**Background**

A group that makes small pumps and actuators grades ground steel shafts by hand before assembly. Its central automation team wants an enclosed cell in which a SCARA arm takes shafts, measures them and groups them by size. The team builds the cells for the group's own plants, whose fitters maintain them.

**Goals**

- Handle shafts 10 mm in diameter and 100 mm long, 62 g each. Measure diameter and bow, view both ends, and leave the shaft demagnetised.
- Sort into three size classes 5 µm wide, plus rejects, with a gauge repeatability of 1 µm. Hold at least ten shafts in each group.
- Finish one shaft every 20 s. An operator loads and removes at least eight at a time while the arm works.
- Carry 2 kg at the arm, for later tools and parts.

**Constraints**

- Twelve cells a year, at €90,000 each to build.
- The closed cell, with handles and lights but without the operator panel, its support and cords, fits 2.0 m wide, 2.2 m deep and 2.9 m high. Neighbouring machines stand to its right.
- Nothing that opens or swings on the left may reach further than 1.0 m into the aisle.
- Mass up to 1,600 kg.
- Supply: 400 V three-phase, 3 kW; air at 6 bar. Both come from behind.
- Tools mount on an ISO 9409-1-50-4-M6 face.
- The front stays open at table height for setting the gauges. Nobody may reach the moving arm in automatic (ISO 13855).
- Fitters can change any motor within a shift, using parts from the open market.
- Dry factory hall, 15 to 35 °C.

The team has a general machine and fabrication shop with coating, printing and electrical assembly, and regular suppliers of castings, forgings, extrusions, mouldings, stampings, heat treatment and circuit boards.

**Design reasoning**

**What one shaft asks of the cell**

A shaft goes from a drawer to the probes, an air gauge, a camera and a demagnetiser, then to its group. That is 34 short moves, and eight more later take it from there to the front drawer. At half a second each they take 21 s, over the 20 s allowed, so the arm must reach speed quickly. The shaft is light. The structure is sized by the arm's own inertia, the 2 kg payload and people pulling on doors.

**One plate for arm and gauges**

Against the rear wall, about 700 mm behind the middle, the arm would need about 1,390 mm of reach to the front gauges. Near the middle, 800 mm is enough. The farthest task, over the demagnetiser, lies 390 mm aside and 690 mm ahead: 793 mm. Links of 430 and 370 mm cover it. Folded to 150 degrees they come in to 215 mm, and the nearest pallet seat is at 216 mm.

Hanging the arm from the roof would free the table, but every acceleration would then move it against the gauges. It stands on the table instead, on two steel risers, with two 80 mm square beams under the plate beside it.

The table is 20 mm steel, about 390 kg (2.5 m² × 0.02 × 7,850). Granite 100 mm thick would weigh 675 kg and take the estimated 1,370 kg cell past 1,600 kg.

**Controls go overhead**

The closed cell is 1,754 mm wide, from drawer handle to corner light. A control cabinet only 300 mm deep beside it would make 2,054 mm, over the limit. The drives and switchgear therefore sit above the work, behind the front overhead doors, and the roof tops out at 2,574 mm.

The posts are 120 × 4 mm square tube and double as cable ducts. The arm's power comes down the front left post and its signals down the front right. Two connectors of different size in the arm's foot can't be swapped.

**Shoulder and elbow without backlash**

The air gauge is a fork with 0.05 mm beside the shaft on each side, 753 mm from the shoulder. A planetary gearbox with 3 arc minutes of play would miss by 0.66 mm. Both joints get strain wave units, 50 to 1, with their own crossed roller bearings.

| Joint | Motor gives, at 80% | Unit rated / peak |
|---|---|---|
| Shoulder | 2.39 × 50 × 0.8 = 96 N m | 76 / 216 N m |
| Elbow | 1.27 × 50 × 0.8 = 51 N m | 39 / 98 N m |

The reducers set the limit. I estimate 10 kg m² about the shoulder with the arm stretched and loaded. Then 216 / 10 gives 22 rad/s², and full speed (340°/s) takes 0.27 s. Both axes are vertical, so gravity doesn't turn them and they need no holding brake.

A trunnion on the inner link runs up into a second bearing in the head, which a hollow yoke holds from behind. The yoke also leads the cables to a conduit that arches over to the forearm. No overhead bearer lies behind the column, because the arch rises there as the shoulder turns.

**Lift and roll on one shaft**

A separate slide would add a carriage and a roll motor to the moving mass. A hollow 20 mm ball screw spline does both jobs and leaves both motors in the forearm. The deepest pick, in the drawer, is 133 mm down. The controller uses 200 mm, and the polyurethane bumpers allow 220 mm.

- Lift: 0.64 N m × 40/30 × 2π / 0.02 m × 0.9 = 240 N. Quill, tool and payload weigh an estimated 5.5 kg, or 54 N.
- Brake: 1 N m × 40/30 × 2π / 0.02 m = 419 N. Without it the quill could sink when power goes. With the screw nut held, the weight still tries to turn the quill, with 54 N × 0.02 m / 2π = 0.17 N m. The roll has no brake, so only friction in its gearbox and motor, still to be tested, keeps the tool from sinking onto a hand. That isn't a sure hold, so this need is missed. Before release the roll motor needs a holding brake too, but the hood leaves only 23 mm above it, and a brake like the lift's is 29 mm high. Either a higher hood, with its spout and conduit, or a shorter motor has to be worked out.
- Roll: 0.32 N m × 7 × 2 × 0.9 = 4 N m.

Slotted motor plates tension the two belts.

**Gauging to a micrometre**

At the probes the arm only brings the shaft; fixed stops define the measurement. The shaft lies on two outer jaws 81 mm apart, and probes press it against their anvils. Two inner jaws stand 0.3 mm clear and only guide. A fifth probe from below gives the upright bow. Only the outer pair is hardened and ground tool steel; the guides are plain C45, which saves money. Setting masters stay in the cell on their own pallet.

The aluminium gauge plate sits on two dowels 629 mm apart, one in a slot. Over 10 K it grows 0.07 mm more than the steel table, and the slot lets it.

**Loading while the arm runs**

Each drawer holds ten shafts. Magnetic locks hold it either shut or right out, and when it is out a back plate and a skirt close its window. Four pallets of twelve hold the groups.

One guard door across the left side would swing about 1.6 m into the aisle. Two leaves reach 783 mm. A 30 × 15 mm stile leads each handle's pull to locks at top and bottom; 100 N bends it about 0.8 mm (F a² b² / 3EIL, with a = 182, b = 545 and L = 727 mm).

The front has two leaves of the same kind, from the table up, each on three hinges. One lock stands on the table and one hangs from the header. They hold each leaf shut until the arm stands; then it opens for setting the gauges. At 100 N the longer stile bends about 4.4 mm (a = 518, b = 550 and L = 1,068 mm), but at 500 N, which its locks still hold, it bends 22 mm and lets fingers in. It must become about 25 mm deep instead of 15.

**Making twelve a year**

- Column, head, inner link and forearm are hollow or ribbed, with many bored seats. Sand-cast A356 needs only patterns and cores. It asks for draft, walls of about 8 mm and stock on the machined faces.
- The forearm's covers are printed in ASA. Seven moulds would never pay at this number.
- Cabinet doors and panels are 1.5 mm steel, laser cut and folded into pans, with square tube where a stay pulls.
- Frame rails are sawn tube, welded. Guard panes are 6 mm polycarbonate, routed.

Motors, reducers, spline, gripper, slides, locks, switchgear and probes are bought.

**Building it and getting back in**

The base frame goes onto wedges, then the table and posts. Stations, trays and the finished arm follow while the top is open. The top frame is lowered between the posts, then come controls, doors, panels and roof.

The forearm's hood comes off sideways in halves and bares three motors and the near ends of both belts; the far ends lie under the nose covers. The shoulder motor is the hard one: head, forearm and link must come off before its cartridge lifts out.

**Check against the brief**

- Closed size: met, 1,754 × 1,958 × 2,574 mm within 2.0 × 2.2 × 2.9 m. Nothing opens on the right.
- Aisle: met. The worst is the operator panel when its arm points straight left, about 800 mm of the 1,000 allowed.
- Mass: 1,370 kg estimated; to be weighed.
- Groups and loading: met, twelve per group and ten per drawer. The arm must stand still while a drawer is slid, and works again once it is locked.
- Payload of 2 kg: the lift has the force. Shoulder and elbow heating over a full cycle is to be tested.
- Diameter, bow, both ends and demagnetising: each has its station; the magnetism that remains is to be tested.
- 20 s per shaft: to be tested. Half a second a move would miss it, so the controller's moves are set to average 0.4 s (42 × 0.4 = 17 s). In that time the shoulder turns 50° from rest to rest, even stretched and loaded (22 × 0.2² = 0.88 rad), and most moves are lifts and grips. The gauges' readings and the halts for the drawers have to fit in the other 3 s. Both are to be tested.
- 5 µm classes and 1 µm repeatability, from 15 to 35 °C: to be tested. So is entry into the air gauge, where 0.05 mm is only 14 arc seconds at the shoulder. The shaft is gripped again on the anvils first to help. Over those 20 K its diameter grows 2.3 µm, so the gauges must be set anew on the masters as the hall warms; how often has to be worked out.
- Supply: met at rated load. Motors 1,450 W, demagnetiser 350 W and 24 V loads 277 W make about 2.6 kW with losses. Short peaks, when several axes accelerate together, can pass 3 kW and are to be tested. Air is 6 bar, and both enter at the rear.
- Tool face: met in recess, rim, pin and screws. The flange is 75 mm across for its clamp screw, and a tool that centres on the rim wouldn't fit that. Its lower 10 mm are therefore turned down to the standard's 63 mm.
- Motor change within a shift: to be tested on the shoulder. The lift motor's two shaft ends aren't usual stock, so an open-market source must be found.
- Hall at 35 °C: the overhead controls have a filter fan, but how warm they get isn't worked out yet.
- ISO 13855: not met until the front stile is stiffened. The guards stay locked until the arm stands. So the front doesn't stay open, as the brief wants: that is missed, and the buyer must be asked whether opening it at standstill will do. An area sensor before an open front wouldn't do: at a 0.5 s stop the distance is at least 1,600 × 0.5 + 850 = 1,650 mm, which takes in the operator's own place. The front guard adds cost, and its handles add 19 mm of depth.
- €90,000: not costed. Printed covers, sand castings, folded sheet and the two plain jaws serve it.

The model doesn't have the roll motor's holding brake or the deeper front stile yet.

One more weak spot is mine. The shoulder's rubber buffers take about 8 J, while a runaway carries ½ × 10 × 5.9² = 174 J. Stronger stops are needed, or a sum that shows what the blow would break. The monitored speed and position limits must be proved at a crawl first, then in steps up to full speed, before the cell goes to a plant.

design.py (build123d, millimetres) builds the pieces and their assembly, and ends with product, the parts list, where each made piece names the folder of its shop programs. Part 1 of 7:

FILE: design.py
"""Enclosed SCARA grouping cell: cabinet, four-axis arm, gauges, trays, drawers and operator panel."""

import math
from collections import defaultdict, namedtuple

from build123d import *


UP, DOWN, PX, NX, PY, NY = (0, 0, 1), (0, 0, -1), (1, 0, 0), (-1, 0, 0), (0, 1, 0), (0, -1, 0)
CUT = Mode.SUBTRACT
Taps = namedtuple("Taps", "d at way depth")


def pair(half, middle=0):
    return [middle - half, middle + half]


def grid(firsts, seconds):
    return [(a, b) for a in firsts for b in seconds]


def row(count, pitch, middle=0):
    return [middle + (k - (count - 1) / 2) * pitch for k in range(count)]


def polar(radius, angle, centre=(0, 0)):
    return centre[0] + radius * math.cos(math.radians(angle)), centre[1] + radius * math.sin(math.radians(angle))


def ring(pcd, count, start=0, centre=(0, 0)):
    return [polar(pcd / 2, start + k * 360 / count, centre) for k in range(count)]


def moved(spots, by):
    return [(a + by[0], b + by[1]) for a, b in spots]


def at_x(x, spots):
    return [(x, y, z) for y, z in spots]


def at_y(y, spots):
    return [(x, y, z) for x, z in spots]


def at_z(z, spots):
    return [(x, y, z) for x, y in spots]


# ---- Screws. Threads are drawn at their major diameter.
PITCH = {3: 0.5, 4: 0.7, 5: 0.8, 6: 1, 8: 1.25, 10: 1.5, 12: 1.75, 16: 2, 20: 2.5, 24: 3}
CLEAR = {3: 3.4, 4: 4.5, 5: 5.5, 6: 6.6, 8: 9, 10: 11, 12: 13.5}
CAP_HEAD = {3: 5.5, 4: 7, 5: 8.5, 6: 10, 8: 13, 10: 16, 12: 18}
BUTTON_HEAD = {3: 5.7, 4: 7.6, 5: 9.5, 6: 10.5, 8: 14}
KEY = {3: 2.5, 4: 3, 5: 4, 6: 5, 8: 6, 10: 8, 12: 10}
SMALL_KEY = {3: 2, 4: 2.5, 5: 3, 6: 4, 8: 5, 10: 6, 12: 8}
NUT_HOLE, NUT_SET = {4: 6.1, 5: 7.1, 6: 9.1, 8: 11.1}, {4: 8, 5: 9, 6: 11, 8: 13}  # blind rivet nuts in sheet and tube: hole, length as set
LUG_T, LUG_BARREL = 0.8, (10, 0, 10)
GEAR_EARTH, TABLE_EARTH, FOOT_EARTH, FORE_EARTH = (500, 2060), (-400, 700), (72, 48), (-62, 48)
PANEL_EARTH = (12, 200)  # on a fixed panel's side flange: inward, above the lower edge
FLOOR_EARTHS, DOOR_EARTH, WELD_STUD = [(560, -660), (-640, -700), (-640, 700), (640, 700)], (60, 2100), (6.5, 1, 10)  # a door's stud: from its pivot, height; flange, its thickness, length
Washer = namedtuple("Washer", "thread bore d t")
WASHERS = {"Washer M8": Washer(8, 8.4, 16, 1.6), "Pane washer": Washer(5, 5.3, 15, 1), "Contact washer": Washer(8, 8.2, 18, 1.4)}  # ISO 7089, ISO 7093, NF E 25-511
TIGHT, CLOSE, SLIP = -0.01, 0.02, 0.03  # how far holes are reamed off the size of a dowel m6
DOWEL, DOWEL_DEEP = (8, 20), 10
DOWEL_OUT = DOWEL[1] - DOWEL_DEEP
SINK = 2.24  # head of an ISO 10642 screw, in diameters

# ---- Cabinet. On a wall x runs along it, y inward from the outer surface.
WIDTH, DEPTH, HEIGHT = 1600, 1800, 2560
POST, POST_WALL, POST_R, POST_Z, POST_CAP = 120, 4, 8, 60, 3
CROSS_SPAN, SIDE_SPAN = WIDTH - 2 * POST, DEPTH - 2 * POST
PAD_T = 12  # plates in the ends of posts and legs
RAIL, RAIL_WALL, RAIL_IN, BASE_RAIL = 40, 3, 26, 80
RAIL_MID = RAIL_IN + RAIL / 2
ANGLE_T, ANGLE_IN, ANGLE_SCREWS = 5, 22, [140, 480]
POST_HOLE, BARB_ROOM, POST_HOLE_IN, BASE_HOLE_Z, TOP_HOLE_Z = 25, 1.5, 72, 440, 2260  # cable ways
NOTCH = POST + ANGLE_T + 2
BASE_Z, BASE_TOP, HEAD_Z, FRAME_TOP = 130, 750, 1958, 2553
LEG, LEG_WALL, LEG_X, BEAM, BEAM_WALL = 100, 4, 585, 80, 4
LEG_Y = DEPTH / 2 - RAIL_IN - RAIL - LEG / 2
LEGS = grid(pair(LEG_X), pair(LEG_Y))
ROBOT_BEAM_Y = 130
TABLE_T = 20
TABLE = BASE_TOP + TABLE_T
TABLE_X, TABLE_FRONT, TABLE_BACK = 732, RAIL_IN - DEPTH / 2, 832
SILL_STRIPS, SILL_STRIP, SILL_SCREWS = [-418, 379], (145, 10, 15), pair(50)
SHEET, DECK_T = 1.5, 2
EDGE_BREAK = 0.3  # on the cut edges that a hand meets
BEARERS = [-535, 40]  # none behind the column, where the conduit's arch rises as the shoulder turns
DOOR_DEEP, DOOR_GAP, PIVOT_IN, PIVOT_D, LUG_W, DOOR_SWING = 20, 5, 10, 8, 14, 95  # pivots
DoorStay = namedtuple("DoorStay", "door rail stiffener")
BASE_STAY, TOP_STAY = DoorStay(80, 170, 410), DoorStay(200, 340, 640)  # from the pivot to the pin on the door, the pin under the rail and the stiffener's end
STAY_BAR, STAY_SLOT, STAY_PIN_IN = (18, 3), 8.4, 40
STIFFENER, STIFFENER_WALL, STIFFENER_START = 20, 2, 14  # square tube behind doors and rear cladding
STIFFENER_MID = SHEET + STIFFENER / 2
LOW_DOOR_Z, TOP_DOOR_Z = (128, BASE_TOP), (1962, 2555)
LOW_DOORS = [435, 435, 470]
FRONT_DOOR, SIDE_DOOR = (CROSS_SPAN - 3 * DOOR_GAP) / 2, (SIDE_SPAN - 3 * DOOR_GAP) / 2
DOOR_TAB = (10, 25, 60)  # behind its own door, behind the locked one, height
CATCH_IN, LOCK_IN, LOCK_Z, LOCK_DEEP = 40, 95, 2013, 12.5
GLAZING, GLAZING_T, GLAZING_SCREW_IN, PANE_SCREW_UP = 40, 5, 38, 24
CROSS_GLAZING_SCREWS, SIDE_GLAZING_SCREWS = row(3, 560), row(3, 660)
Cladding = namedtuple("Cladding", "z glazed edge_in")  # its ends, the one (0 low, 1 high) under the glazing angle, and how far in the other is screwed
LOW_CLADDING = Cladding((BASE_Z - SHEET, BASE_TOP + SHEET), 1, RAIL_MID)
TOP_CLADDING = Cladding((HEAD_Z - SHEET, FRAME_TOP + DECK_T + SHEET), 0, 80)
CLADDING_GAP, GLAZED_RETURN, EDGE_MARGIN, EDGE_SCREWS = 6, 60, 14, {CROSS_SPAN: row(4, 380), SIDE_SPAN: row(4, 450)}  # returns and their screws
FLANGE_SHORT = 18  # the side flanges of doors and panels end so far from the corners
REAR_PANE_SCREWS, SIDE_PANE_SCREWS = [-600, -80, 80, 600], [-700, -400, -80, 80, 400, 700]
PANE_T, PANE_GAP, PANE_Z, PANE_SPLIT, GUARD_RAIL, GUARD_RAIL_Z = 6, 2, (753, 1953), 1140, 20, 1360
PANE_ROWS = [BASE_TOP + SHEET + PANE_SCREW_UP, GUARD_RAIL_Z, HEAD_Z - SHEET - PANE_SCREW_UP]
CLEAT_SCREW_IN = 25  # cleats tie the guard rails to the posts
STRIP_SEAM = 322  # the low left pane is in two for the router's table
STAYS_X, STAY_T, STAY_DEEP, STAY_Z, STAY_SCREWS, STAY_FEET = [-730, -362.5, 160, 550], 10, 30, (797, 1165), [970, 1070], [85, 155]  # behind the low left panes
HINGE_Z, HINGE_H, HINGE_OUT, HINGE_SCREWS = [1398, 1765], 55, 6.5, pair(15)
HINGE_REACH, GUARD_SWING = 19, 90
GUARD_HANDLE, GUARD_HANDLE_AT = (280, 70, 30), (250, 1348)  # span, stand-off, bar
STILE_X, STILE, TARGET, TARGET_SCREWS = GUARD_HANDLE_AT[0], (30, 15), (36, 10, 40), pair(12)  # a stile leads the handle's pull to a lock at each end
LOCK_BODY, LOCK_FOOT, LOCK_RISE, LOCK_SCREWS = 30, (64, 15, 8), 60, grid(pair(25), [7])  # foot: width, toe before the face, thickness
LOCK_FACE = PANE_T + STILE[1] + TARGET[1]
LOCK_BACK = LOCK_FACE + LOCK_BODY
LOCK_RAIL_Y, LOCK_RAIL_Z, LOCK_RAIL_SCREW_IN = (16, 46), (1096, 1106), 28
LOCK_SEATS = [LOCK_RAIL_Z[1], HEAD_Z - GLAZING_T]
TARGETS_Z = [LOCK_SEATS[0] + LOCK_RISE, LOCK_SEATS[1] - LOCK_RISE]
FRONT_SEATS, FRONT_HINGE_Z = [TABLE, HEAD_Z], [860, 1350, 1840]  # the front guard's locks stand on the table and hang from the header
FRONT_TARGETS_Z = [FRONT_SEATS[0] + LOCK_RISE, FRONT_SEATS[1] - LOCK_RISE]
ROOF_T, ROOF_H, ROOF_PITCH, ROOF_RIBS, ROOF_RIB, ROOF_Y = 1, 18, 159, 8, (100, 124), (-850, 750)
ROOF_SHEETS, ROOF_SCREWS = row(ROOF_RIBS, ROOF_PITCH), [(-71, -700), (71, 700)]  # one rib a sheet
ROOF_EDGE, ROOF_EDGE_SCREWS = -ROOF_RIBS / 2 * ROOF_PITCH - 8, grid([0], pair(700))
LIGHT_Z, LIGHT_BAR, LIGHT_OUT, LIGHT_T, LIGHT_SLOT = (1954, HEIGHT), 36, 88, 12, 16
LIGHT_SCREWS, BLADE_SCREWS = [2040, 2480], pair(80, sum(LIGHT_Z) / 2)
SWITCH_AT, SWITCH_SCREWS = (13, 297), pair(18)
DOOR_TARGET, DOOR_TARGET_IN = (18, 3, 8), 12  # diameter, height, stud; 11 from the switch
BLANKS = grid([40], [1752, 1783])
LAMP_Y, LAMP_SCREWS = -250, pair(290)

# ---- Control gear behind the front overhead doors
FLOOR = HEAD_Z + RAIL + DECK_T
GEAR_Y, GEAR_W, GEAR_H, GEAR_T, GEAR_FOOT = -560, 1260, 460, 3, row(3, 500)
DRIVES_X, DRIVE_Z, DRIVE_SCREWS = row(4, 90, -390), 2290, pair(92)
DIN_X, DIN_Z, DIN_L, DIN_SCREWS = 200, 2290, 840, row(5, 200)
INLET_AT, ISOLATOR_AT, FAN_AT, AIR_AT = (200, 330), (400, 615), (380, 2230), (-420, 500)
MAINS_PLUG_AT, MAINS_PLUG = (-200, 1250), (62, 130)
INLET_SCREWS, ISOLATOR_SCREWS, FAN_SCREWS, AIR_SCREWS = grid(pair(30), [0]), grid(pair(24), [0]), grid(pair(65), pair(65)), grid(pair(50), [32])
AIR_PORT, AIR_COIL, AIR_BUSH = (50, -28, 0), (34, -28, 45), (AIR_AT[0] + 95, AIR_AT[1])
CLADDING_RIBS = [AIR_AT[0], *pair(55, INLET_AT[0])]

# ---- Swing arm: x along the diagonal from the front left corner
ARM_TUBE, ARM_WALL, ARM_AXIS, ARM_L, ARM_BEAM = 80, 4, 68, 550, (60, 80, 3)
ARM_Z, JOINT_Z, COUPLING_Z, SPIGOT = (1963, 2047), (2160, 2362), (1600, 1776), 60
JOINT_BOLT_IN, JOINT_BOLTS, JOINT_KEY_HOLE, JOINT_CABLE = 34, ([2190, 2330], [2215, 2305]), 14, 18
ARM_SWING, PANEL_SWING = 90, 135
PANEL_W, PANEL_H, PANEL_BACK, PANEL_FACE, PANEL_T, PANEL_END, PANEL_R, PANEL_FRAME = 384, 362, -58, 46, 2, 6, 25, 44
SCREEN, SCREEN_Z = (346, 196), -134
SCREEN_SCREWS = grid(pair(160), pair(106, SCREEN_Z))
BUTTON_Z, BUTTONS_X, STOP_X, BUTTON_HOLE, SIDE_BUTTON = -283, row(5, 53, 24), -142, 22.3, (-16, -268)
FRAME_SCREWS = grid([22], pair(140, -PANEL_H / 2))
FRAME_INSIDE = PANEL_W + 1  # room for the coats; at the screws the rivet nuts' heads stand proud and fill it
COUPLING_SCREWS = ring(66, 4, 45)
BOW, BOW_Y, BOW_REACH, BOW_TILT, BOW_D = 316, -36, 155, 24, 32

# ---- Drawers, on the left wall
DRAWERS_X, DRAWER_TRAVEL, DRAWER_W, DRAWER_L, DRAWER_T, DRAWER_Z = [-530, -195], 450, 230, 600, 3, (840, 878)
DRAWER_FRONT, DRAWER_FRONT_Z, DRAWER_WINDOW = 320, (828, 945), (262, 836, 938)
FRONT_Y = -1  # the front stays off the pane, so that the lock alone sets the nest's place
DRAWER_HANDLE, DRAWER_HANDLE_Z = (250, 72, 24), 852
FRONT_SCREWS, BACK_SCREWS, SKIRT_SCREWS = grid(pair(70), [857]), grid(pair(70), [484]), grid(pair(70), [585])
SLIDE_Z, SLIDE_H, SLIDE_T, SLIDE_Y, SLIDE_SCREWS = 856, 35, 12.7, 12, [90, 560]  # slides
NEST_Y, NEST_RIBS, NEST_H, NEST_PINS, PIN_D, PIN_H = (12, 440), row(4, 104, 214), 15, grid(pair(88), [42, 388]), 16, 50
NEST_DECK, NEST_SEATS = 8, [y + dy for y in row(2, 104, 266) for dy in row(5, 16)]  # the outer bay lies beyond the arm's reach and takes the batch card
STAND_Y, STAND_SCREWS = (50, 600), grid(pair(80), [130, 520])
DRAWER_END, DRAWER_TARGET_Z = SLIDE_Y + DRAWER_L, TABLE + LOCK_RISE
DRAWER_LOCK_AT = (0, DRAWER_END + TARGET[1])
OUT_LOCK_AT, OUT_LOCK_RISE = (36, DRAWER_END - DRAWER_T - TARGET[1] - DRAWER_TRAVEL), 35  # faces inward and holds the drawer right out
OUT_LOCK_SPOTS, OUT_TARGET_Z = moved([(-x, -y) for x, y in LOCK_SCREWS], OUT_LOCK_AT), TABLE + DRAWER_T + OUT_LOCK_RISE

# ---- Tray and pallets
TRAY_AT, TRAY, TRAY_Z, TRAY_H, TRAY_T = (362, -65), (425, 1070), 965, 35, 2
TRAY_WINDOW, TRAY_SIDE_WINDOW = (pair(12, -92), (10, 22)), (pair(15, 100), (8, 22))
PALLET, PALLET_Y, PALLET_SLOTS, PALLET_SCREWS = (410, 260, 20), row(4, 264), row(6, 56), pair(112)
PALLET_SEAT, PALLET_SLOT, PALLET_FLOOR, SEAT_PAIR = 9, (220, 26), 11, pair(5.75)
TRAY_STANDS, STAND_D = grid(pair(PALLET_SCREWS[1]), PALLET_Y[1:]), 40  # stands
DUCT, DUCT_Z, DUCT_SCREWS, DUCT_CAP = (130, 70, 3), 930, row(4, 280), 3
MASTER_AT, MASTER_Z = (20, 480), 880  # the setting masters lie in its middle rows, clear of the yoke

# ---- Gauge stations, in the cell's frame
PLATE_X, PLATE_Y, PLATE_T = (-620, -25), (-755, -300), 12
PLATE = TABLE + PLATE_T
PLATE_SCREWS, PLATE_DOWELS = grid([-605, -45], [-735, -320]), [(-570, -735), (-80, -340)]
DOWEL_SLOT = (12, DOWEL[0] + 0.06)  # takes the second dowel, and points at the first
SLAB_X, SLAB_Y, SLAB_T = (-602, -392), (-668, -518), 25
SLAB = PLATE + SLAB_T
UPRIGHT_X, UPRIGHT_T, GAUGE_Y, GAUGE_Z, GAUGE_D, GAUGE_L = -490, 15, -575, 937, 80, 125
UPRIGHT_SCREWS, GAUGE_SCREWS = grid([UPRIGHT_X + UPRIGHT_T / 2], pair(25, GAUGE_Y)), ring(58, 3, 90)
AIR_GAUGE_X, AIR_GAUGE_Z, AIR_GAUGE_SEAT, AIR_GAUGE_FOOT, AIR_GAUGE_SCREWS = -405, GAUGE_Z + 36, 12, (64, 24, 6), pair(24)  # on a flat of the head
BRACKET_X, BRACKET_Y, BRACKET_SCREWS = (-500, -450, -426), (-662, -632), grid([-485, -438], [-647])
CONVERTER_Z = 877
BED_X, BED_Y, BED_W, BED_H, BED_FOOT = -250, (-680, -330), 140, 88, 10
BED = PLATE + BED_FOOT + BED_H
BED_SCREWS = grid([BED_X], [-640, -370])
JAWS_X, JAW_T, JAW_Y, JAW_SCREW_Y, PART_Z = row(4, 27, BED_X), 15, -664, -634, BED + 40
JAW_FOOT, JAW_FOOT_H, JAW_BASE, JAW_PLAY, GUIDE_RELIEF = (-12, 42), 14, BED - 3, 0.12, 0.3  # the jaws stand in one slot of the bed, against its front flank
PART_D, PART_L = 10, 100
PART_SEAT = (PART_L + 6, 9, 2.5)  # so shallow that the pads reach past the shaft's axis
NEST_VEE = (PART_L + 4, 4.5)  # 90 degrees: length of its root, depth
PROBE_D, PROBE_L, PROBE_BORE = 8, 105, 8.03
BOW_PROBE_AT, BOW_PROBE_ROOM, BOW_PROBE_SCREW_Z, LEAD_GROOVE = (BED_X, JAW_Y, PART_Z - PART_D / 2), (11, 53), 862, (8, 10)  # stands in the bed, under the shaft's middle
BED_RAILS, BED_RAIL_Y, BED_RAIL_SCREWS = pair(60, BED_X), (-560, -330), [-500, -360]
PROBE_BAR_Y, PROBE_BAR_TOP, PROBE_BAR_SCREWS, KNOB_Y = (-612, -582), PART_Z + 15, pair(61, BED_X), [-535, -460]
FOOT_X, FOOT_Y, FOOT_T = (-165, -25), (-672, -520), 15
OPTIC_X, OPTIC_Y, OPTIC_Z = -108, (-660, -520), (862, 1008)
OPTIC_SCREWS, LENS_Y, LENS_Z, LENS_D = grid(pair(35, OPTIC_X), [-590]), -585, 915, 44
TURNER_AT, MAST_AT, MAST, MAST_CAP = (118, -662), (228, -745), (80, 40, 205), 36
TURNER_H, TURNER_SWING, TURNER_SCREWS, MAST_SCREWS = 100, 90, grid(pair(20), [0]), grid(pair(25), [0])
SENSOR_ANGLE, SENSOR_ANGLE_X, SENSOR_ANGLE_SCREWS = (40, 80, 5, 30), -6, [16, 32]  # behind the mast: legs, wall, height
PART_SENSOR, JUNCTION_BOX, SENSOR_STUD = (20, 30, 24), (50, 36, 24), 8
DEMAG_AT, DEMAG, DEMAG_CHEEK, DEMAG_TOP = (445, -660), (230, 400, 160), 4, 6
DEMAG_FEET, DEMAG_TOP_SCREWS, CHEEK_SCREWS = grid([0], pair(110)), grid(pair(95), pair(110)), grid(pair(110), [45])
DEMAG_LAMP, DEMAG_SLOT, DEMAG_PLINTH, DEMAG_FRONT_SCREWS = (98, 120), (48, 68), (8, 24), grid([-85, 25], [12])
DEMAG_TOE = -DEMAG[1] / 2 - DEMAG_PLINTH[0]
TABLE_PLUGS = [(111, -590), (283, -728), (-34, -770)]
MANIFOLD_AT, AMPLIFIER_AT, BOX_SCREWS = (260, -15), (-205, -15), grid(pair(30), [0])
TABLE_CABLES = [(-250, -275), (330, -130), (215, -660), (-205, 50), (445, -435)]

# ---- Arm. Base: z from the foot's underside, x along the inner link.
ROBOT_AT, RISER, FOOT_PITCH = (0, 60), (50, 200, 110), 160
LINK_1, LINK_2, LEAD = 430, 370, 20
J1_RANGE, J2_RANGE, J4_RANGE = 135, 150, 360
DRAFT, CAST_WALL = 1.5, 8
FOOT, FOOT_H, COLUMN_D, SHELF_Z, NECK_Z, NECK_BORE_Z = 200, 19, 160, (305, 385), 407, 349
FOOT_SCREWS, FOOT_SEATS, FOOT_SEAT_D = grid(pair(FOOT_PITCH / 2), pair(FOOT_PITCH / 2)), grid(pair(103), pair(103)), 90
FOOT_PINS = grid([0], pair(FOOT_PITCH / 2))
YOKE_X, YOKE_W, YOKE_HOLE = (-290, -150), 100, 44
YOKE_MID = sum(YOKE_X) / 2
YOKE_SCREWS, SHELF_WALL = grid(pair(42, YOKE_MID), pair(30)), 14
YOKE_FRONT, YOKE_PIN = -158, (YOKE_SCREWS[0][0], 0)  # the bearing centres the head and a pin clocks it
SHOULDER_BUFFER, SHOULDER_BUFFERS = (20, 20, 9), at_x(YOKE_FRONT + 0.6, grid(pair(30), [480]))  # diameter, height, stud; met just past the range
ELBOW_BUFFER, ELBOW_BUFFER_AT = (30, 20, 10), (172, 0, 0)  # meets the inner link just past the range
HATCH, HATCH_SCREWS = (132, 90), grid(pair(60, YOKE_MID), [0])
SOCKET_PLATE, SOCKET_SCREWS, SOCKETS = (180, 80, 3), grid(pair(82), pair(22)), grid(pair(30), [0])
SOCKET_SHELLS = {"Signal socket": (27, 28), "Base socket": (30, 32)}  # shell, pitch of its screws; neither plug fits the other's socket
DRUM_Z, DRUM_FLOOR, YOKE_TOP, CONDUIT_AT, CONDUIT_Z = (515, 690), 23, ((-70, 676), (-290, 556)), -205, 645
LID_H, LID_SPIGOT, LID_SCREWS, LID_PLUG = 12, 142, ring(151, 4, 45), -25
Wave = namedtuple("Wave", "od flange pcd screw body depth out length bore shaft out_d out_pcd in_d in_pcd in_screw recess ratio")
WAVE_1 = Wave(147, 11, 132, 5, 115, 32.5, 25, 65.5, 36, 44, 97, 72, 54, 45, 4, 50, 50)  # strain wave unit 32
WAVE_2 = Wave(115, 9, 102, 4, 90, 27.5, 21, 55.5, 29, 35, 76, 57, 42, 35.5, 3, 44, 50)  # strain wave unit 25
Motor = namedtuple("Motor", "square length pilot pcd screw shaft reach key")
MOTOR_1 = Motor(80, 112, 70, 90, 5, 19, 35, 6)  # 750 W
MOTOR_2 = Motor(60, 88, 50, 70, 4, 14, 30, 5)  # 400 W
MOTOR_3 = Motor(60, 78, 50, 70, 4, 14, 30, 5)  # 200 W
MOTOR_4 = Motor(42, 122, 35, 48, 3, 10, 28, 3)  # 100 W with its gearbox
MOTOR_FLANGE, ENCODER_H, GEARBOX_H = 8, 24, 50
PLUG_OUT, PLUG_H = 9, 16
BRAKE_D, BRAKE_H, BRAKE_SCREWS = 56, 29, ring(48, 3, 90)
BELL_FLANGE, BELL_D, BELL_L, BELL_FLOOR = 8, 121, 60, 10
SEAT_1 = NECK_Z + BELL_FLANGE
HUB_SET_L, HUB_KEY_AT = 12, 90  # a set screw locks each drive hub on its key, and is reached through a hole at that angle
# Inner link: z from the underside of its arm.
LINK_Z, HUB_D, HUB_H, LINK_W, LINK_H, LINK_FLOOR = 450, 168, 62, 136, 57, 12
HUB_SEAT = SEAT_1 + WAVE_1.out - LINK_Z
LINK_POCKETS, LINK_SCREWS = [(92, 222), (230, LINK_1)], grid([125, 330], pair(63)) + [(LINK_1 + 63, 0)]
TRUNNION_FLANGE, TRUNNION_PILOT, BEARING = 10, WAVE_1.recess, (25, 52, 15)  # 6205
BEARING_SEAT, PILOT_H, ELBOW_BORE = BEARING[2] + 1, 1.8, 42  # the reducer alone sets the link's height
BEARING_BORE = BEARING[1] + 0.02  # H7: the head slides over the outer ring, which floats
# Forearm: x from the elbow, z from its underside.
FORE_Z, FORE_FLOOR, PAD_Z, COVER_T, COVER_PLAY, SEAM = 510, 10, 12, 3, 1, 0.3
ELBOW_SEAT, ELBOW_FLOOR = FORE_Z - LINK_Z - WAVE_2.out, 10
TAIL_X, TAIL_W, TAIL_R, TAIL_H, SEAM_X, NOSE_X, NOSE_R, NOSE_Z = -185, 62, 25, 143, -27, 275, 50, (-95, 71, 130)
COVER_ROWS = [  # x, half width, height of the crease, half width at the top, height
    (SEAM_X, 72, 80, 58, TAIL_H),
    (55, 72, 116, 50, 195),
    (120, 72, 112, 48, 195),
    (222, 57.5, 104, 44, 195),
    (230, 56.4, 103, 44, 156),
    (NOSE_X, NOSE_R, 100, 43, NOSE_Z[2]),
]
FORE_W = COVER_ROWS[0][1]
TAIL_TAPER = math.degrees(math.atan((FORE_W - TAIL_W) / (SEAM_X - TAIL_X)))
TURRETS = [(-120, -31, 66, 240), (-120, 34, 54, 222)]  # x, y, diameter, top
SPOUT_AT, SPOUT_TILT, SPOUT, SPOUT_BORE, SPOUT_END = (95, 192), 30, ((60, 52), (46, 98)), 32, 4
COVER_SCREW_X, COVER_SCREW_Z, BRACKET_T, BRACKET_FOOT = (-100, 99), 89, 2, grid(pair(8), [-11])
SPOUT_BRACKET, SPOUT_BRACKET_FOOT = (42, 26), grid(pair(16.5), [-11])  # width at the foot and at the top
SPOUT_SCREWS, SPOUT_PLATE, SPOUT_PLATE_R = grid(pair(7, COVER_SCREW_X[1]), pair(34.5)), ((57, 132), pair(40)), 5
HOOD_SCREWS, HOOD_BOSS, HOOD_SCREW_SEAT, INSERT = [(15, 162), (243, 141)], 12, 6, (5, 8)  # they draw the hood's halves together from the left
CLIP_BORE, CLIP_D, CLIP_W, CLIP_T, CLIP_REACH = 7.5, 11.5, 9, 1, 17  # a clip keeps the tool's hoses below the conduit's sweep
RELEASE_X, RELEASE_Z = -58, 116  # the brake's release button, on the tail's left side
VENTS, VENT = grid([172], pair(36)), (68, 3)
FORE_BOSS, FORE_BOSS_H, NOSE_BOSS, NOSE_BOSS_H = 104, 48, 86, 55
NOSE_SCREW_Z, NOSE_SCREW_SEAT = (-30, 62), 47.5
RIB_Y, RIB_T, RIBS, MOTOR_PLATE_T = 40, 11, [(30, 68, 47), (60, 130, 39), (124, 226, 56)], 6  # ribs: from, to, height
QUILL_D, QUILL_BORE, QUILL_Z, NUT_D, NUT_FLANGE, NUT_PCD, NUT_CORE, NUT_CORE_PCD = 20, 12, (-114, 399), 56, (72, 6), 64, 43, 32
NUT_PLATE_Z, NUT_PLATE_T, NUT_PLATE_R, NUT_PLATE_BACK = 58, 8, 45, -148  # it closes the ribs to a box
NUT_PLATE_TOP = NUT_PLATE_Z + NUT_PLATE_T
SPLINE_NUT_Z, SCREW_NUT_Z = (-64, 4), (58.5, 114)
NUT_PLATE_SCREWS = [polar(RIB_Y, angle) for angle in row(3, 65)] + grid(row(3, 45, -95), pair(RIB_Y))
NUT_PLATE_PINS, SMALL_DOWEL = grid([-15], pair(RIB_Y)), (4, 16)  # reamed with the nuts' seats
CAP_POSTS, CAP_POST_L = grid([-46], pair(22)) + [polar(RIB_Y + 0.3, angle) for angle in pair(35)], 50
STOP_PLATE_T, STOP_PLATE_R, CAP_SCREW_X, BUMPER = 10, NOSE_R - COVER_T - 0.1, -23, (48, 16)  # the quill's end stops
BELT_PITCH, BELT_W, NUT_TEETH, LIFT_TEETH, ROLL_TEETH = 5, 15, 40, 30, 20  # HTD 5M
LIFT_BELT, ROLL_BELT = (110, 187.33), (140, 274.54)  # teeth, centres
LIFT_X, ROLL_X = LINK_2 - LIFT_BELT[1], LINK_2 - ROLL_BELT[1]
LIFT_Z, ROLL_Z = 41, 21.5  # the belts' middles
LIFT_PLATE_Z, ROLL_PLATE_Z = 61, 41
PLATE_SLOTS = grid(pair(13), pair(RIB_Y))
PULLEY_HUB, PULLEY_RIM, PULLEY_FACE, PULLEY_LIP, GROOVE, TOOTH_TIP = 8, 1.5, 16, 2.5, (3.1, 2.16), 0.4
TOP_COLLAR_H, TOOL_TURN, TOOL_FLANGE, ADAPTER, TOOL_PLATE = 37, -33, (75, 40), (55, 80, 86), (56, 76, 22)
FLANGE_SCREWS, FLANGE_PILOT, FLANGE_RIM, FLANGE_PIN, FLANGE_DOWEL = ring(50, 4, 45), (31.5, 6), (63, 10), (0, 25), (6, 12)  # ISO 9409-1-50-4-M6
FLANGE_SHOULDER, FLANGE_SLIT, CLAMP_AT, CLAMP_SEAT = 10, 2, (-20, 21), 11  # the flange is a slit clamp on the quill's end
ADAPTER_SCREWS, ADAPTER_SEAT, GRIPPER_SCREWS = grid(pair(22), pair(30)), 40, grid([0], pair(25))
HAND_PINS, HAND_DOWEL = [(10, 30), (-10, -30)], (4, 32)  # through the tool plate into adapter and gripper
HAND_DOWEL_OUT = (HAND_DOWEL[1] - TOOL_PLATE[2]) / 2
SENSOR_BOX, SENSOR_BOX_SCREWS = (80, 24, 20), pair(30)
GRIPPER, JAW_STROKE, JAW_BAR, JAW_REACH, FINGER, FINGER_Z, PAD_D, PAD_H = (34, 72, 70), 10, 15, 44.5, (20, 11), (-56, 40), 13, 12
FINGER_SCREWS = grid(pair(5), [-JAW_BAR / 2])
FORE_BOARD, BATTERY_BOARD, BOARD_T, STANDOFF_H = (80, 70), (70, 60), 1.6, 10
FORE_BOARD_X, BATTERY_BOARD_X = -112, 24
CELL_AT, CELL_PEGS = (0, 8), [(-23.25, 6), (23.25, -6)]
FORE_PLUGS, BATTERY_PLUG = {"supply": (30, 15), "brake": (30, -15), "valve": (-30, -15), "tool": (-30, 15), "release": (0, -28)}, (-20, -12)
FORE_BOARD_HOLES, BATTERY_BOARD_HOLES = grid(pair(35), pair(30)), grid(pair(30), pair(25))

# ---- Profiles of the turned pieces: radius, z
LEAD_IN = 0.5


def bush(outside, inside):
    """Closed profile from steps (diameter, from, to), both listed upward; every outer corner has a lead-in."""
    points = [(d / 2, z) for d, *span in outside for z in span] + [(d / 2, z) for d, *span in inside[::-1] for z in span[::-1]]
    profile = []
    for a, b, c in zip(points[-1:] + points, points, points[1:] + points[:1]):
        first, second = Vector(*a) - Vector(*b), Vector(*c) - Vector(*b)
        if b[0] and second.cross(first).Z > 0 and min(first.length, second.length) > 2 * LEAD_IN:
            profile += [tuple(Vector(*b) + side.normalized() * LEAD_IN)[:2] for side in (first, second)]
        else:
            profile.append(b)
    return profile


def hub_flange(wave):
    return wave.screw + 3


def hub_profile(wave, motor, spigot):
    return bush([(wave.in_d, -hub_flange(wave), 0), (wave.bore - 0.04, 0, spigot)], [(motor.shaft + 0.03, -hub_flange(wave), spigot)])


BELL = bush([(BELL_D - 0.05, -BELL_L, -BELL_FLANGE), (WAVE_1.od, -BELL_FLANGE, 0)], [(MOTOR_1.pilot + 0.04, -BELL_L, BELL_FLOOR - BELL_L), (WAVE_1.body + 0.04, BELL_FLOOR - BELL_L, 0)])
SHOULDER_HUB, ELBOW_HUB = hub_profile(WAVE_1, MOTOR_1, 20), hub_profile(WAVE_2, MOTOR_2, 18)
JOURNAL_Z = DRUM_Z[0] - LINK_Z - HUB_SEAT - LINK_FLOOR
PILOT_Z = -LINK_FLOOR - PILOT_H  # the pilot goes through the link into the reducer's output
TRUNNION = bush([(TRUNNION_PILOT - 0.03, PILOT_Z, 0), (90, 0, TRUNNION_FLANGE), (40, TRUNNION_FLANGE, JOURNAL_Z - 3), (32, JOURNAL_Z - 3, JOURNAL_Z), (BEARING[0] + 0.01, JOURNAL_Z, JOURNAL_Z + BEARING[2])], [(WAVE_1.shaft + 2, PILOT_Z, PILOT_Z + 4), (14, PILOT_Z + 4, JOURNAL_Z + BEARING[2])])
ELBOW_PILOT = bush([(ELBOW_BORE - 0.03, -8, 0), (WAVE_2.recess - 0.03, 0, PILOT_H)], [(WAVE_2.shaft + 2, -8, PILOT_H)])
LID = [(0, -3), (LID_SPIGOT / 2 - LEAD_IN, -3), (LID_SPIGOT / 2, LEAD_IN - 3), (LID_SPIGOT / 2, 0), (COLUMN_D / 2, 0), (COLUMN_D / 2, 5), (68, 5), (52, LID_H), (0, LID_H)]
NUT_PULLEY_OD = round(NUT_TEETH * BELT_PITCH / math.pi - 1.14, 1)
TEETH_Z = (PULLEY_HUB + PULLEY_RIM, PULLEY_HUB + PULLEY_RIM + PULLEY_FACE)
NUT_PULLEY = bush([(50, -PULLEY_LIP, PULLEY_HUB), (66, PULLEY_HUB, TEETH_Z[0]), (NUT_PULLEY_OD, *TEETH_Z)], [(NUT_CORE + 0.02, -PULLEY_LIP, 0), (QUILL_D + 1, 0, TEETH_Z[1])])  # its lip centres it on the nut
TOP_COLLAR = bush([(BUMPER[0], 0, 24), (58, 24, TOP_COLLAR_H)], [(QUILL_D + 0.03, 0, TOP_COLLAR_H)])
FLANGE = bush([(FLANGE_RIM[0] - 0.02, 0, FLANGE_RIM[1]), (TOOL_FLANGE[0], FLANGE_RIM[1], TOOL_FLANGE[1])], [(FLANGE_PILOT[0] + 0.01, 0, FLANGE_PILOT[1]), (QUILL_BORE + 2, FLANGE_PILOT[1], FLANGE_SHOULDER), (QUILL_D + 0.02, FLANGE_SHOULDER, TOOL_FLANGE[1])])
NEST_PIN = [(0, 0), (PIN_D / 2 - 0.5, 0), (PIN_D / 2, 0.5), (PIN_D / 2, PIN_H - 8), (PIN_D / 2 - 3, PIN_H), (0, PIN_H)]
GAUGE_HEAD = bush([(GAUGE_D, 0, GAUGE_L - 20), (GAUGE_D - 14, GAUGE_L - 20, GAUGE_L)], [(25, 0, GAUGE_L)])
WORKPIECE = bush([(PART_D, -PART_L / 2, PART_L / 2)], [(0, -PART_L / 2, PART_L / 2)])


# ---- Features, used inside a BuildPart

def block(x, y, z, r=0, mode=Mode.ADD):
    """A block between the limits x, y and z; r rounds its upright edges."""
    size = abs(x[1] - x[0]), abs(y[1] - y[0])
    with BuildSketch(Plane.XY.offset(min(z))) as plan:
        with Locations((sum(x) / 2, sum(y) / 2)):
            RectangleRounded(*size, r) if r else Rectangle(*size)
    extrude(plan.sketch, abs(z[1] - z[0]), mode=mode)


def rods(d, starts, way, length, mode=Mode.ADD):
    with Locations(*[Plane(start, z_dir=way) for start in starts]):
        Cylinder(d / 2, length, align=(Align.CENTER, Align.CENTER, Align.MIN), mode=mode)


def disc(d, z0, z1, spots=((0, 0),), mode=Mode.ADD):
    rods(d, at_z(z0, spots), UP, z1 - z0, mode)


def holes(d, starts, way, depth):
    rods(d, starts, way, depth, CUT)


def tap(taps):
    for thread in taps:
        holes(*thread)


def countersunk(d, starts, way, depth):
    holes(CLEAR[d], starts, way, depth)
    with Locations(*[Plane(start, z_dir=way) for start in starts]):
        Cone(SINK * d / 2, d / 2, (SINK - 1) * d / 2, align=(Align.CENTER, Align.CENTER, Align.MIN), mode=CUT)


def counterbored(d, starts, way, depth, sunk):
    holes(CLEAR[d], starts, way, depth)
    holes(CAP_HEAD[d] + 1, starts, way, sunk)


def dowel_holes(d, starts, way, depth):
    """Blind and reamed; they end in the drill's point."""
    holes(d, starts, way, depth)
    with Locations(*[Plane(Vector(start) + Vector(way) * depth, z_dir=way) for start in starts]):
        Cone(0.44 * d, 0, 0.26 * d, align=(Align.CENTER, Align.CENTER, Align.MIN), mode=CUT)


def bored_seat(d, mouth, floor, at=(0, 0)):
    """A bore along z with a lead-in at its mouth."""
    disc(d, *sorted((mouth, floor)), [at], CUT)
    cone(d + 2 * LEAD_IN, mouth, math.copysign(LEAD_IN, floor - mouth), at, 45, CUT)


def hexagon(flats, start, way, length, mode=Mode.ADD):
    with BuildSketch(Plane(start, z_dir=way)) as six:
        RegularPolygon(flats / 2, 6, major_radius=False)
    extrude(six.sketch, length, mode=mode)


def rounded_path(points, radii):
    """Lines through the points, with an arc of the given radius at each point between the ends."""
    edges, last = [], points[0]
    for before, corner, after, radius in zip(points, points[1:], points[2:], radii):
        first, second = (corner - before).normalized(), (after - corner).normalized()
        short = radius * math.tan(math.radians(first.get_angle(second)) / 2)
        if (corner - first * short - last).length > 1e-6:
            edges.append(Edge.make_line(last, corner - first * short))
        last = corner + second * short
        if short > 1e-6:
            edges.append(Edge.make_tangent_arc(corner - first * short, first, last))
    return edges, last


def outline(corners):
    """A face through corners (a, b) or (a, b, radius)."""
    if sum(a[0] * b[1] - a[1] * b[0] for a, b in zip(corners, corners[1:] + corners[:1])) < 0:
        corners = corners[::-1]
    points, radii = [Vector(*corner[:2]) for corner in corners], [sum(corner[2:]) for corner in corners]
    _, start = rounded_path(points[-2:] + points[:1], radii[-1:])
    edges, _ = rounded_path([start, *points, points[0]], radii)
    return Face(Wire(edges))


def mirrored(corners):
    """Half an outline on the +b side, and its mirror image."""
    return corners + [(a, -b, *r) for a, b, *r in corners[::-1] if b]


def prism(face, axis, span, mode=Mode.ADD):
    """A face drawn as (y, z), (x, z) or (x, y), extruded along axis X, Y or Z over span."""
    plane = {"X": Plane.YZ.offset(span[0]), "Y": Plane.XZ.offset(-span[1]), "Z": Plane.XY.offset(span[0])}[axis]
    extrude(plane * face, span[1] - span[0], dir=plane.z_dir, mode=mode)


def turned(profile, mode=Mode.ADD):
    revolve(Plane.XZ * outline(profile), Axis.Z, mode=mode)


def bent(line, t, r=None):
    """The section of a bent sheet whose metal lies t to the left of line; inside radius r, or t."""
    r, ways = r or t, [(Vector(*b) - Vector(*a)).normalized() for a, b in zip(line, line[1:])]
    near, far = [], []
    for point, first, second in zip(line, ways[:1] + ways, ways + ways[-1:]):
        turn = first.cross(second).Z
        other = Vector(*point) + Vector(0, 0, 1).cross(first + second) * t / (1 + first.dot(second))
        radii = (0, 0) if abs(turn) < 1e-6 else (r + t, r) if turn > 0 else (r, r + t)
        near.append((*point, radii[0]))
        far.append((other.X, other.Y, radii[1]))
    return outline(near + far[::-1])


def box_section(w, h, wall, at=(0, 0)):
    with BuildSketch() as section:
        with Locations(at):
            RectangleRounded(w, h, 2 * wall)
            RectangleRounded(w - 2 * wall, h - 2 * wall, wall, mode=CUT)
    return section.sketch


def slots(spots, length, width, z, angle=0):
    with BuildSketch() as cuts:
        with Locations(*spots):
            SlotOverall(length, width, rotation=angle)
    prism(cuts.sketch, "Z", z, CUT)


def break_edges(sheet, t, size):
    """Chamfers both sides of the outline and windows of a sheet t thick; a size of 0 leaves it as cut."""
    if size:
        cut = sheet.faces().filter_by(lambda face: 2 * face.area < t * face.outer_wire().length)
        rim = set(cut.edges())
        chamfer([edge for face in sheet.faces() if face not in cut for edge in face.edges() if edge in rim and not edge.is_closed], size)


def break_ends(tube):
    """Chamfers the sawn ends of an upright tube."""
    chamfer([edge for end in tube.faces().filter_by(Axis.Z) for edge in end.outer_wire().edges()], EDGE_BREAK)


def folded(line, t, axis, span, edge_break, r=None):
    """Adds a bent sheet, its cut edges broken."""
    with BuildPart() as sheet:
        prism(bent(line, t, r), axis, span)
        break_edges(sheet, t, edge_break)
    add(sheet.part)


def drafted(face, z, rise, draft=DRAFT, mode=Mode.ADD):
    """A cast feature that stands on z and narrows as it rises (or hangs, if rise is negative)."""
    extrude(Plane.XY.offset(z) * face, abs(rise), dir=UP if rise > 0 else DOWN, taper=draft, mode=mode)


def cone(d, z, rise, at=(0, 0), draft=DRAFT, mode=Mode.ADD):
    with Locations(Plane((*at, z), z_dir=UP if rise > 0 else DOWN)):
        Cone(d / 2, d / 2 - abs(rise) * math.tan(math.radians(draft)), abs(rise), align=(Align.CENTER, Align.CENTER, Align.MIN), mode=mode)


def rectangle(x, y, r=0):
    return outline([(x[0], y[0], r), (x[1], y[0], r), (x[1], y[1], r), (x[0], y[1], r)])


# ---- Standard fasteners

def make_screw(kind, d, length):
    head = {
        "ISO4762": [(CAP_HEAD[d] / 2, 0), (CAP_HEAD[d] / 2, 0.9 * d), (0.45 * CAP_HEAD[d], d), (0, d)],
        "ISO7380": [(BUTTON_HEAD.get(d, 0) / 2, 0), (BUTTON_HEAD.get(d, 0) / 2, 0.1 * d), (0.7 * d, 0.38 * d), (0.42 * d, 0.55 * d), (0, 0.55 * d)],
        "ISO10642": [(SINK * d / 2, 0), (0, 0)],
        "ISO4026": [(0, 0)],
    }[kind]
    neck = -(SINK - 1) * d / 2 if kind == "ISO10642" else 0
    with BuildPart() as screw:
        turned([(0, -length), (0.4 * d, -length), (d / 2, 0.1 * d - length), (d / 2, neck), *head])
        hexagon({"ISO4762": KEY[d], "ISO4026": d / 2}.get(kind, SMALL_KEY[d]), (0, 0, head[-1][1]), DOWN, 0.4 * d, CUT)
    return screw.part


def make_nut(d, flats, height):
    with BuildPart() as nut:
        hexagon(flats, (0, 0, 0), UP, height)
        Hole(d / 2)
    return nut.part


def make_rivet_nut(d):
    """As set, flush at z = 0; its small head, knurl and the fold behind the wall are left off"""
    with BuildPart() as nut:
        disc(NUT_HOLE[d], -NUT_SET[d], 0)
        Hole(d / 2)
    return nut.part


def make_washer(size):
    with BuildPart() as washer:
        disc(size.d, 0, size.t)
        Hole(size.bore / 2)
    return washer.part


def make_insert():
    with BuildPart() as insert:  # melted in; its knurl is left off
        disc(INSERT[0], -INSERT[1], 0)
        Hole(2)
    return insert.part


def make_weld_stud():
    flange, thick, length = WELD_STUD
    with BuildPart() as stud:  # ISO 13918 PT
        disc(flange, 0, thick)
        disc(5, 0, length)
    return stud.part


def make_stud_disc(size, thread):
    """A round body on z = 0, its stud below."""
    d, high, stud = size
    with BuildPart() as body:
        turned([(0, -stud), (thread / 2, -stud), (thread / 2, 0), (d / 2, 0), (d / 2, high, 1), (0, high)])
    return body.part


def make_earth_lug():
    reach, _, high = LUG_BARREL
    with BuildPart() as lug:
        disc(10, 0, LUG_T)
        block((0, reach), pair(2), (0, LUG_T))
        disc(5, 0, high, [(reach, 0)])
        disc(5.3, 0, LUG_T, mode=CUT)
    return lug.part


def make_cable_bush(hole, length):
    with BuildPart() as liner:
        r, barb = hole / 2 - 0.05, -length - 0.2
        turned([(r - 1.2, barb - 3), (r - 0.4, barb - 3), (r + 0.5, barb), (r, barb), (r, 0), (r + 2, 0), (r + 2, 1.5), (r - 1.2, 1.5)])
        for x, y in ((hole, 1), (1, hole)):  # slits let the barbs spring in
            block(pair(x), pair(y), (barb - 3, 0), mode=CUT)
    return liner.part


def make_pin(d, length):
    with BuildPart() as pin:
        turned(bush([(d, 0, length)], [(0, 0, length)]))
    return pin.part


def make_diamond_pin():
    """Its upper end is relieved, and locates along y only"""
    d, length = DOWEL
    with BuildPart() as pin:
        add(make_pin(d, length))
        with BuildSketch() as relief:
            Circle(d)
            add(outline(mirrored([(0.35 * d, 0), (0, 0.7 * d), (-0.35 * d, 0)])), mode=CUT)
        prism(relief.sketch, "Z", (DOWEL_DEEP, length), CUT)
    return pin.part


def make_standoff(d, flats, length, stud):
    with BuildPart() as standoff:
        hexagon(flats, (0, 0, 0), UP, length)
        disc(d, -stud, 0)
        holes(d, [(0, 0, length)], DOWN, 2.3 * d)
    return standoff.part


def make_bow_handle(span, out, d, thread):
    """Legs on y = 0, bow toward -y."""
    with BuildPart() as handle:
        with BuildLine() as path:
            FilletPolyline((-span / 2, 0), (-span / 2, -out), (span / 2, -out), (span / 2, 0), radius=0.8 * d)
        with BuildSketch(Plane((-span / 2, 0, 0), z_dir=NY)):
            Circle(d / 2)
        sweep(path=path.wire())
        tap(handle_taps(span, thread))
    return handle.part


def handle_taps(span, thread):
    return [Taps(thread, at_y(0, grid(pair(span / 2), [0])), NY, 16)]


# ---- Frame. A post's outer faces look to -x and -y; heights are the cell's.

HALF = POST / 2


def on_inner_faces(inward, heights, out=0):
    """Points on a post's two inner faces, inward from the cell's outer surface: those on +x, those on +y."""
    spots = grid([inward - HALF], heights)
    return at_x(HALF + out, spots), at_y(HALF + out, spots)

def hinge_spots(heights=HINGE_Z):
    return [(HALF - HINGE_REACH + 2, z + dz) for z in heights for dz in HINGE_SCREWS]


CLEAT_FACES = {"front left": [], "front right": [0], "rear right": [0, 1], "rear left": [1]}


def cleat_seats(corner):
    return [(on_inner_faces(RAIL_MID, [GUARD_RAIL_Z])[k], (NX, NY)[k]) for k in CLEAT_FACES[corner]]


def on_corner(heights):
    apex = HALF - POST_R * (1 - math.sqrt(0.5))
    return [(-apex, -apex, z) for z in heights]


def make_post(corner):
    with BuildPart() as post:
        prism(box_section(POST, POST, POST_WALL), "Z", (POST_Z, HEIGHT - POST_CAP))
        break_ends(post)
        screws = on_inner_faces(RAIL_MID, [foot + z for foot in (BASE_Z, HEAD_Z) for z in ANGLE_SCREWS])
        cables = on_inner_faces(POST_HOLE_IN, [BASE_HOLE_Z, TOP_HOLE_Z])
        for d, faces in ((NUT_HOLE[8], screws), (POST_HOLE, cables)):
            holes(d, faces[0], NX, POST_WALL)
            holes(d, faces[1], NY, POST_WALL)
        for seats, way in cleat_seats(corner):
            holes(NUT_HOLE[8], seats, way, POST_WALL)
        if corner == "front left":
            holes(NUT_HOLE[5], at_x(-HALF, hinge_spots()), PX, POST_WALL)
            holes(NUT_HOLE[5], at_y(-HALF, hinge_spots(FRONT_HINGE_Z)), PY, POST_WALL)
            for k, way in enumerate((NX, NY)):  # the swing arm's screws clamp the outer walls; screw and key go in through the inner ones
                holes(JOINT_KEY_HOLE, on_inner_faces(JOINT_BOLT_IN, JOINT_BOLTS[k])[k], way, POST_WALL)
                holes(CLEAR[8], on_inner_faces(JOINT_BOLT_IN, JOINT_BOLTS[k], -POST)[k], (PX, PY)[k], POST_WALL)
            holes(JOINT_CABLE, [(20 - HALF, -HALF, TOP_HOLE_Z)], PY, POST_WALL)
        if corner == "rear left":
            holes(NUT_HOLE[5], at_y(-HALF, hinge_spots()), PY, POST_WALL)
        if corner == "front right":
            holes(4, at_x(-HALF, [(HALF - SWITCH_AT[0], SWITCH_AT[1] + z) for z in SWITCH_SCREWS]), PX, POST_WALL)
            holes(CLEAR[5], [(-HALF, HALF - SWITCH_AT[0], SWITCH_AT[1])], PX, POST_WALL)
            holes(NUT_HOLE[5], at_x(-HALF, hinge_spots(FRONT_HINGE_Z)), PX, POST_WALL)
            holes(8, at_y(HALF, moved(BLANKS, (-HALF, 0))), NY, POST_WALL)
        if corner in ("front right", "rear left"):
            holes(4, on_corner(LIGHT_SCREWS), (1, 1, 0), POST_WALL + 2)
            holes(CLEAR[5], on_corner([TOP_HOLE_Z]), (1, 1, 0), POST_WALL + 2)
    return post.part


def make_tube_pad(size, wall, thread):
    with BuildPart() as pad:
        block(pair(size / 2 - wall - 0.1), pair(size / 2 - wall - 0.1), (0, PAD_T), r=wall + 1)
        Hole(thread / 2)
    return pad.part


def make_post_foot():
    return make_tube_pad(POST, POST_WALL, 16)


def make_leg_pad():
    return make_tube_pad(LEG, LEG_WALL, 12)


def make_post_cap():
    with BuildPart() as cap:
        block(pair(HALF), pair(HALF), (0, POST_CAP), r=POST_R)
    return cap.part


def make_corner_angle(foot, top, cable, bolts=()):
    """Wraps a post's inner corner and carries the rails"""
    with BuildPart() as angle:
        prism(bent([(ANGLE_IN - HALF, HALF), (HALF, HALF), (HALF, ANGLE_IN - HALF)], ANGLE_T), "Z", (foot, top))
        for d, inward, heights in ((CLEAR[8], RAIL_MID, [foot + z for z in ANGLE_SCREWS]), (POST_HOLE + BARB_ROOM, POST_HOLE_IN, [cable])):
            for starts, way in zip(on_inner_faces(inward, heights), (PX, PY)):
                holes(d, starts, way, ANGLE_T)
        for k, heights in enumerate(bolts):
            holes(JOINT_KEY_HOLE, on_inner_faces(JOINT_BOLT_IN, heights)[k], (PX, PY)[k], ANGLE_T)
    return angle.part


def make_base_angle():
    return make_corner_angle(BASE_Z, BASE_TOP, BASE_HOLE_Z)


def make_top_angle():
    return make_corner_angle(HEAD_Z, FRAME_TOP, TOP_HOLE_Z, JOINT_BOLTS)


Door = namedtuple("Door", "width pivot hand z")  # hand 1: pivot on the left


def doors_across(span, widths, hands, z):
    doors, edge = [], DOOR_GAP - span / 2
    for width, hand in zip(widths, hands):
        doors.append(Door(width, edge + (PIVOT_IN if hand > 0 else width - PIVOT_IN), hand, z))
        edge += width + DOOR_GAP
    return doors


def from_free_edge(door, distance):
    return door.pivot + door.hand * (door.width - PIVOT_IN - distance)


BASE_DOORS = doors_across(CROSS_SPAN, LOW_DOORS, (1, 1, 1), LOW_DOOR_Z)  # the last one opens at the door switch
FRONT_DOORS = doors_across(CROSS_SPAN, [FRONT_DOOR] * 2, (1, -1), TOP_DOOR_Z)
LEFT_DOORS = doors_across(SIDE_SPAN, [SIDE_DOOR] * 2, (1, -1), TOP_DOOR_Z)


def stay_of(door):
    return TOP_STAY if door.z == TOP_DOOR_Z else BASE_STAY


def stay_pins(doors):
    return [(door.pivot + door.hand * stay_of(door).rail, STAY_PIN_IN) for door in doors]


def edge_spots(span, cladding):
    return grid(EDGE_SCREWS[span], [cladding.edge_in])


def make_rail(span, high, doors=(), above=(), below=()):
    """A frame rail on its wall, drilled for the rivet nuts of door catches, stays, panels and glazing angles"""
    with BuildPart() as rail:
        prism(box_section(RAIL, high, RAIL_WALL, (RAIL_MID, high / 2)), "X", pair(span / 2 - ANGLE_T))
        if doors:
            holes(NUT_HOLE[6], at_y(RAIL_IN, [(from_free_edge(door, CATCH_IN), high / 2) for door in doors]), PY, RAIL_WALL)
        if above:
            holes(NUT_HOLE[6], at_z(high, grid(above, [GLAZING_SCREW_IN])), DOWN, RAIL_WALL)
        for d, spots in below:
            holes(NUT_HOLE[d], at_z(0, spots), UP, RAIL_WALL)
    return rail.part


def make_base_front_rail():
    return make_rail(CROSS_SPAN, BASE_RAIL, doors=BASE_DOORS, below=[(6, stay_pins(BASE_DOORS))])


def make_base_rear_rail():
    return make_rail(CROSS_SPAN, BASE_RAIL, above=CROSS_GLAZING_SCREWS)


def make_base_side_rail():
    return make_rail(SIDE_SPAN, BASE_RAIL, above=SIDE_GLAZING_SCREWS)


def make_low_cross_rail():
    return make_rail(CROSS_SPAN, BASE_RAIL)


def make_low_rear_rail():
    return make_rail(CROSS_SPAN, BASE_RAIL, below=[(6, edge_spots(CROSS_SPAN, LOW_CLADDING))])


def make_low_side_rail():
    return make_rail(SIDE_SPAN, BASE_RAIL, below=[(6, edge_spots(SIDE_SPAN, LOW_CLADDING))])


def make_front_header():
    return make_rail(CROSS_SPAN, RAIL, doors=FRONT_DOORS, below=[(4, GUARD_LOCK_SPOTS)])


def make_rear_header():
    return make_rail(CROSS_SPAN, RAIL, below=[(6, grid(CROSS_GLAZING_SCREWS, [GLAZING_SCREW_IN]))])


def make_side_header():
    return make_rail(SIDE_SPAN, RAIL, doors=LEFT_DOORS, below=[(6, grid(SIDE_GLAZING_SCREWS, [GLAZING_SCREW_IN]))])


def make_top_cross_rail():
    return make_rail(CROSS_SPAN, RAIL)


def make_top_side_rail():
    return make_rail(SIDE_SPAN, RAIL)


def make_top_front_rail():
    return make_rail(CROSS_SPAN, RAIL, below=[(6, stay_pins(FRONT_DOORS))])


def make_top_left_rail():
    return make_rail(SIDE_SPAN, RAIL, below=[(6, stay_pins(LEFT_DOORS))])


def make_bearer():
    with BuildPart() as bearer:
        prism(box_section(RAIL, RAIL, RAIL_WALL, (0, RAIL / 2)), "X", pair(WIDTH / 2 - RAIL_IN - RAIL))
        holes(NUT_HOLE[6], at_z(RAIL, grid(GEAR_FOOT, [0])), DOWN, RAIL_WALL)
    return bearer.part


def make_leg():
    with BuildPart() as leg:
        prism(box_section(LEG, LEG, LEG_WALL), "Z", (0, BASE_TOP - POST_Z))
        break_ends(leg)
    return leg.part


def make_beam(length):
    with BuildPart() as beam:
        prism(box_section(BEAM, BEAM, BEAM_WALL, (0, -BEAM / 2)), "X", pair(length / 2))
    return beam.part


def make_table_beam():
    return make_beam(2 * LEG_Y - LEG)


def make_robot_beam():
    return make_beam(2 * LEG_X - BEAM)


def notched(x, y):
    """A plan between the limits x and y that clears the four posts."""
    a, b = WIDTH / 2 - NOTCH, DEPTH / 2 - NOTCH
    return outline([(-a, y[0]), (a, y[0]), (a, -b, 4), (x, -b), (x, b), (a, b, 4), (a, y[1]), (-a, y[1]), (-a, b, 4), (-x, b), (-x, -b), (-a, -b, 4)])


def drawer_spots(spots):
    """Spots in a drawer's frame, for both drawers, in the cell's frame."""
    return [(y - WIDTH / 2, -middle - x) for middle in DRAWERS_X for x, y in spots]


STANDS = moved(TRAY_STANDS, TRAY_AT) + moved(grid([0], PALLET_SCREWS), MASTER_AT)
FROM_BELOW = moved(TURNER_SCREWS, TURNER_AT) + moved(MAST_SCREWS, MAST_AT) + moved(DEMAG_FEET, DEMAG_AT) + moved(BOX_SCREWS, MANIFOLD_AT) + moved(BOX_SCREWS, AMPLIFIER_AT)
STAY_SPOTS = [(y - WIDTH / 2, -x) for x, y in grid(STAYS_X, STAY_FEET)]
SILL_SPOTS = [(strip + x, BASE_TOP + TABLE_T / 2 + 1) for strip in SILL_STRIPS for x in SILL_SCREWS]


TABLE_HOLE = 25


def make_table_plate(edge_break=EDGE_BREAK):
    with BuildPart() as plate:
        prism(notched(TABLE_X, (TABLE_FRONT, TABLE_BACK)), "Z", (BASE_TOP, TABLE))
        break_edges(plate, TABLE_T, edge_break)
        countersunk(12, at_z(TABLE, LEGS), DOWN, TABLE_T)
        for d, spots in ((12, moved(FOOT_SCREWS, ROBOT_AT)), (8, PLATE_SCREWS + drawer_spots(STAND_SCREWS)), (6, TABLE_PLUGS), (CLEAR[8], STANDS + FROM_BELOW), (CLEAR[5], STAY_SPOTS), (TABLE_HOLE, TABLE_CABLES)):
            holes(d, at_z(TABLE, spots), DOWN, TABLE_T)
        holes(4, at_z(TABLE, drawer_spots(OUT_LOCK_SPOTS + moved(LOCK_SCREWS, DRAWER_LOCK_AT)) + moved(GUARD_LOCK_SPOTS, (0, -DEPTH / 2))), DOWN, 12)
        dowel_holes(DOWEL[0] + TIGHT, at_z(TABLE, PLATE_DOWELS + moved([(y, -x) for x, y in FOOT_PINS], ROBOT_AT)), DOWN, DOWEL_DEEP)
        holes(5, at_z(BASE_TOP, [TABLE_EARTH]), UP, 12)
        block(pair(25, ROBOT_AT[0]), pair(55, ROBOT_AT[1]), (BASE_TOP, TABLE), r=20, mode=CUT)  # the arm's plugs pass here
        holes(5, at_y(TABLE_FRONT, SILL_SPOTS), PY, 14)
    return plate.part


def make_sill_strip():
    length, thick, high = SILL_STRIP
    with BuildPart() as strip:
        block(pair(length / 2), (-thick, 0), pair(high / 2))
        countersunk(5, at_y(-thick, grid(SILL_SCREWS, [0])), PY, thick)
    return strip.part


FLOOR_CABLES, FLOOR_HOLE = [(STILE_X, -815), (-715, 0), (340, LAMP_Y)], 18


def make_overhead_floor():
    with BuildPart() as floor:
        prism(notched(WIDTH / 2 - 54, pair(DEPTH / 2 - 54)), "Z", (0, DECK_T))
        for d, spots in ((4, grid(LAMP_SCREWS, [LAMP_Y])), (5, FLOOR_EARTHS)):
            holes(NUT_HOLE[d], at_z(0, spots), UP, DECK_T)
        holes(NUT_HOLE[6] + 2, at_z(0, grid(GEAR_FOOT, BEARERS[:1])), UP, DECK_T)  # clear of the nuts in the bearer
        holes(FLOOR_HOLE, at_z(0, FLOOR_CABLES), UP, DECK_T)
    return floor.part
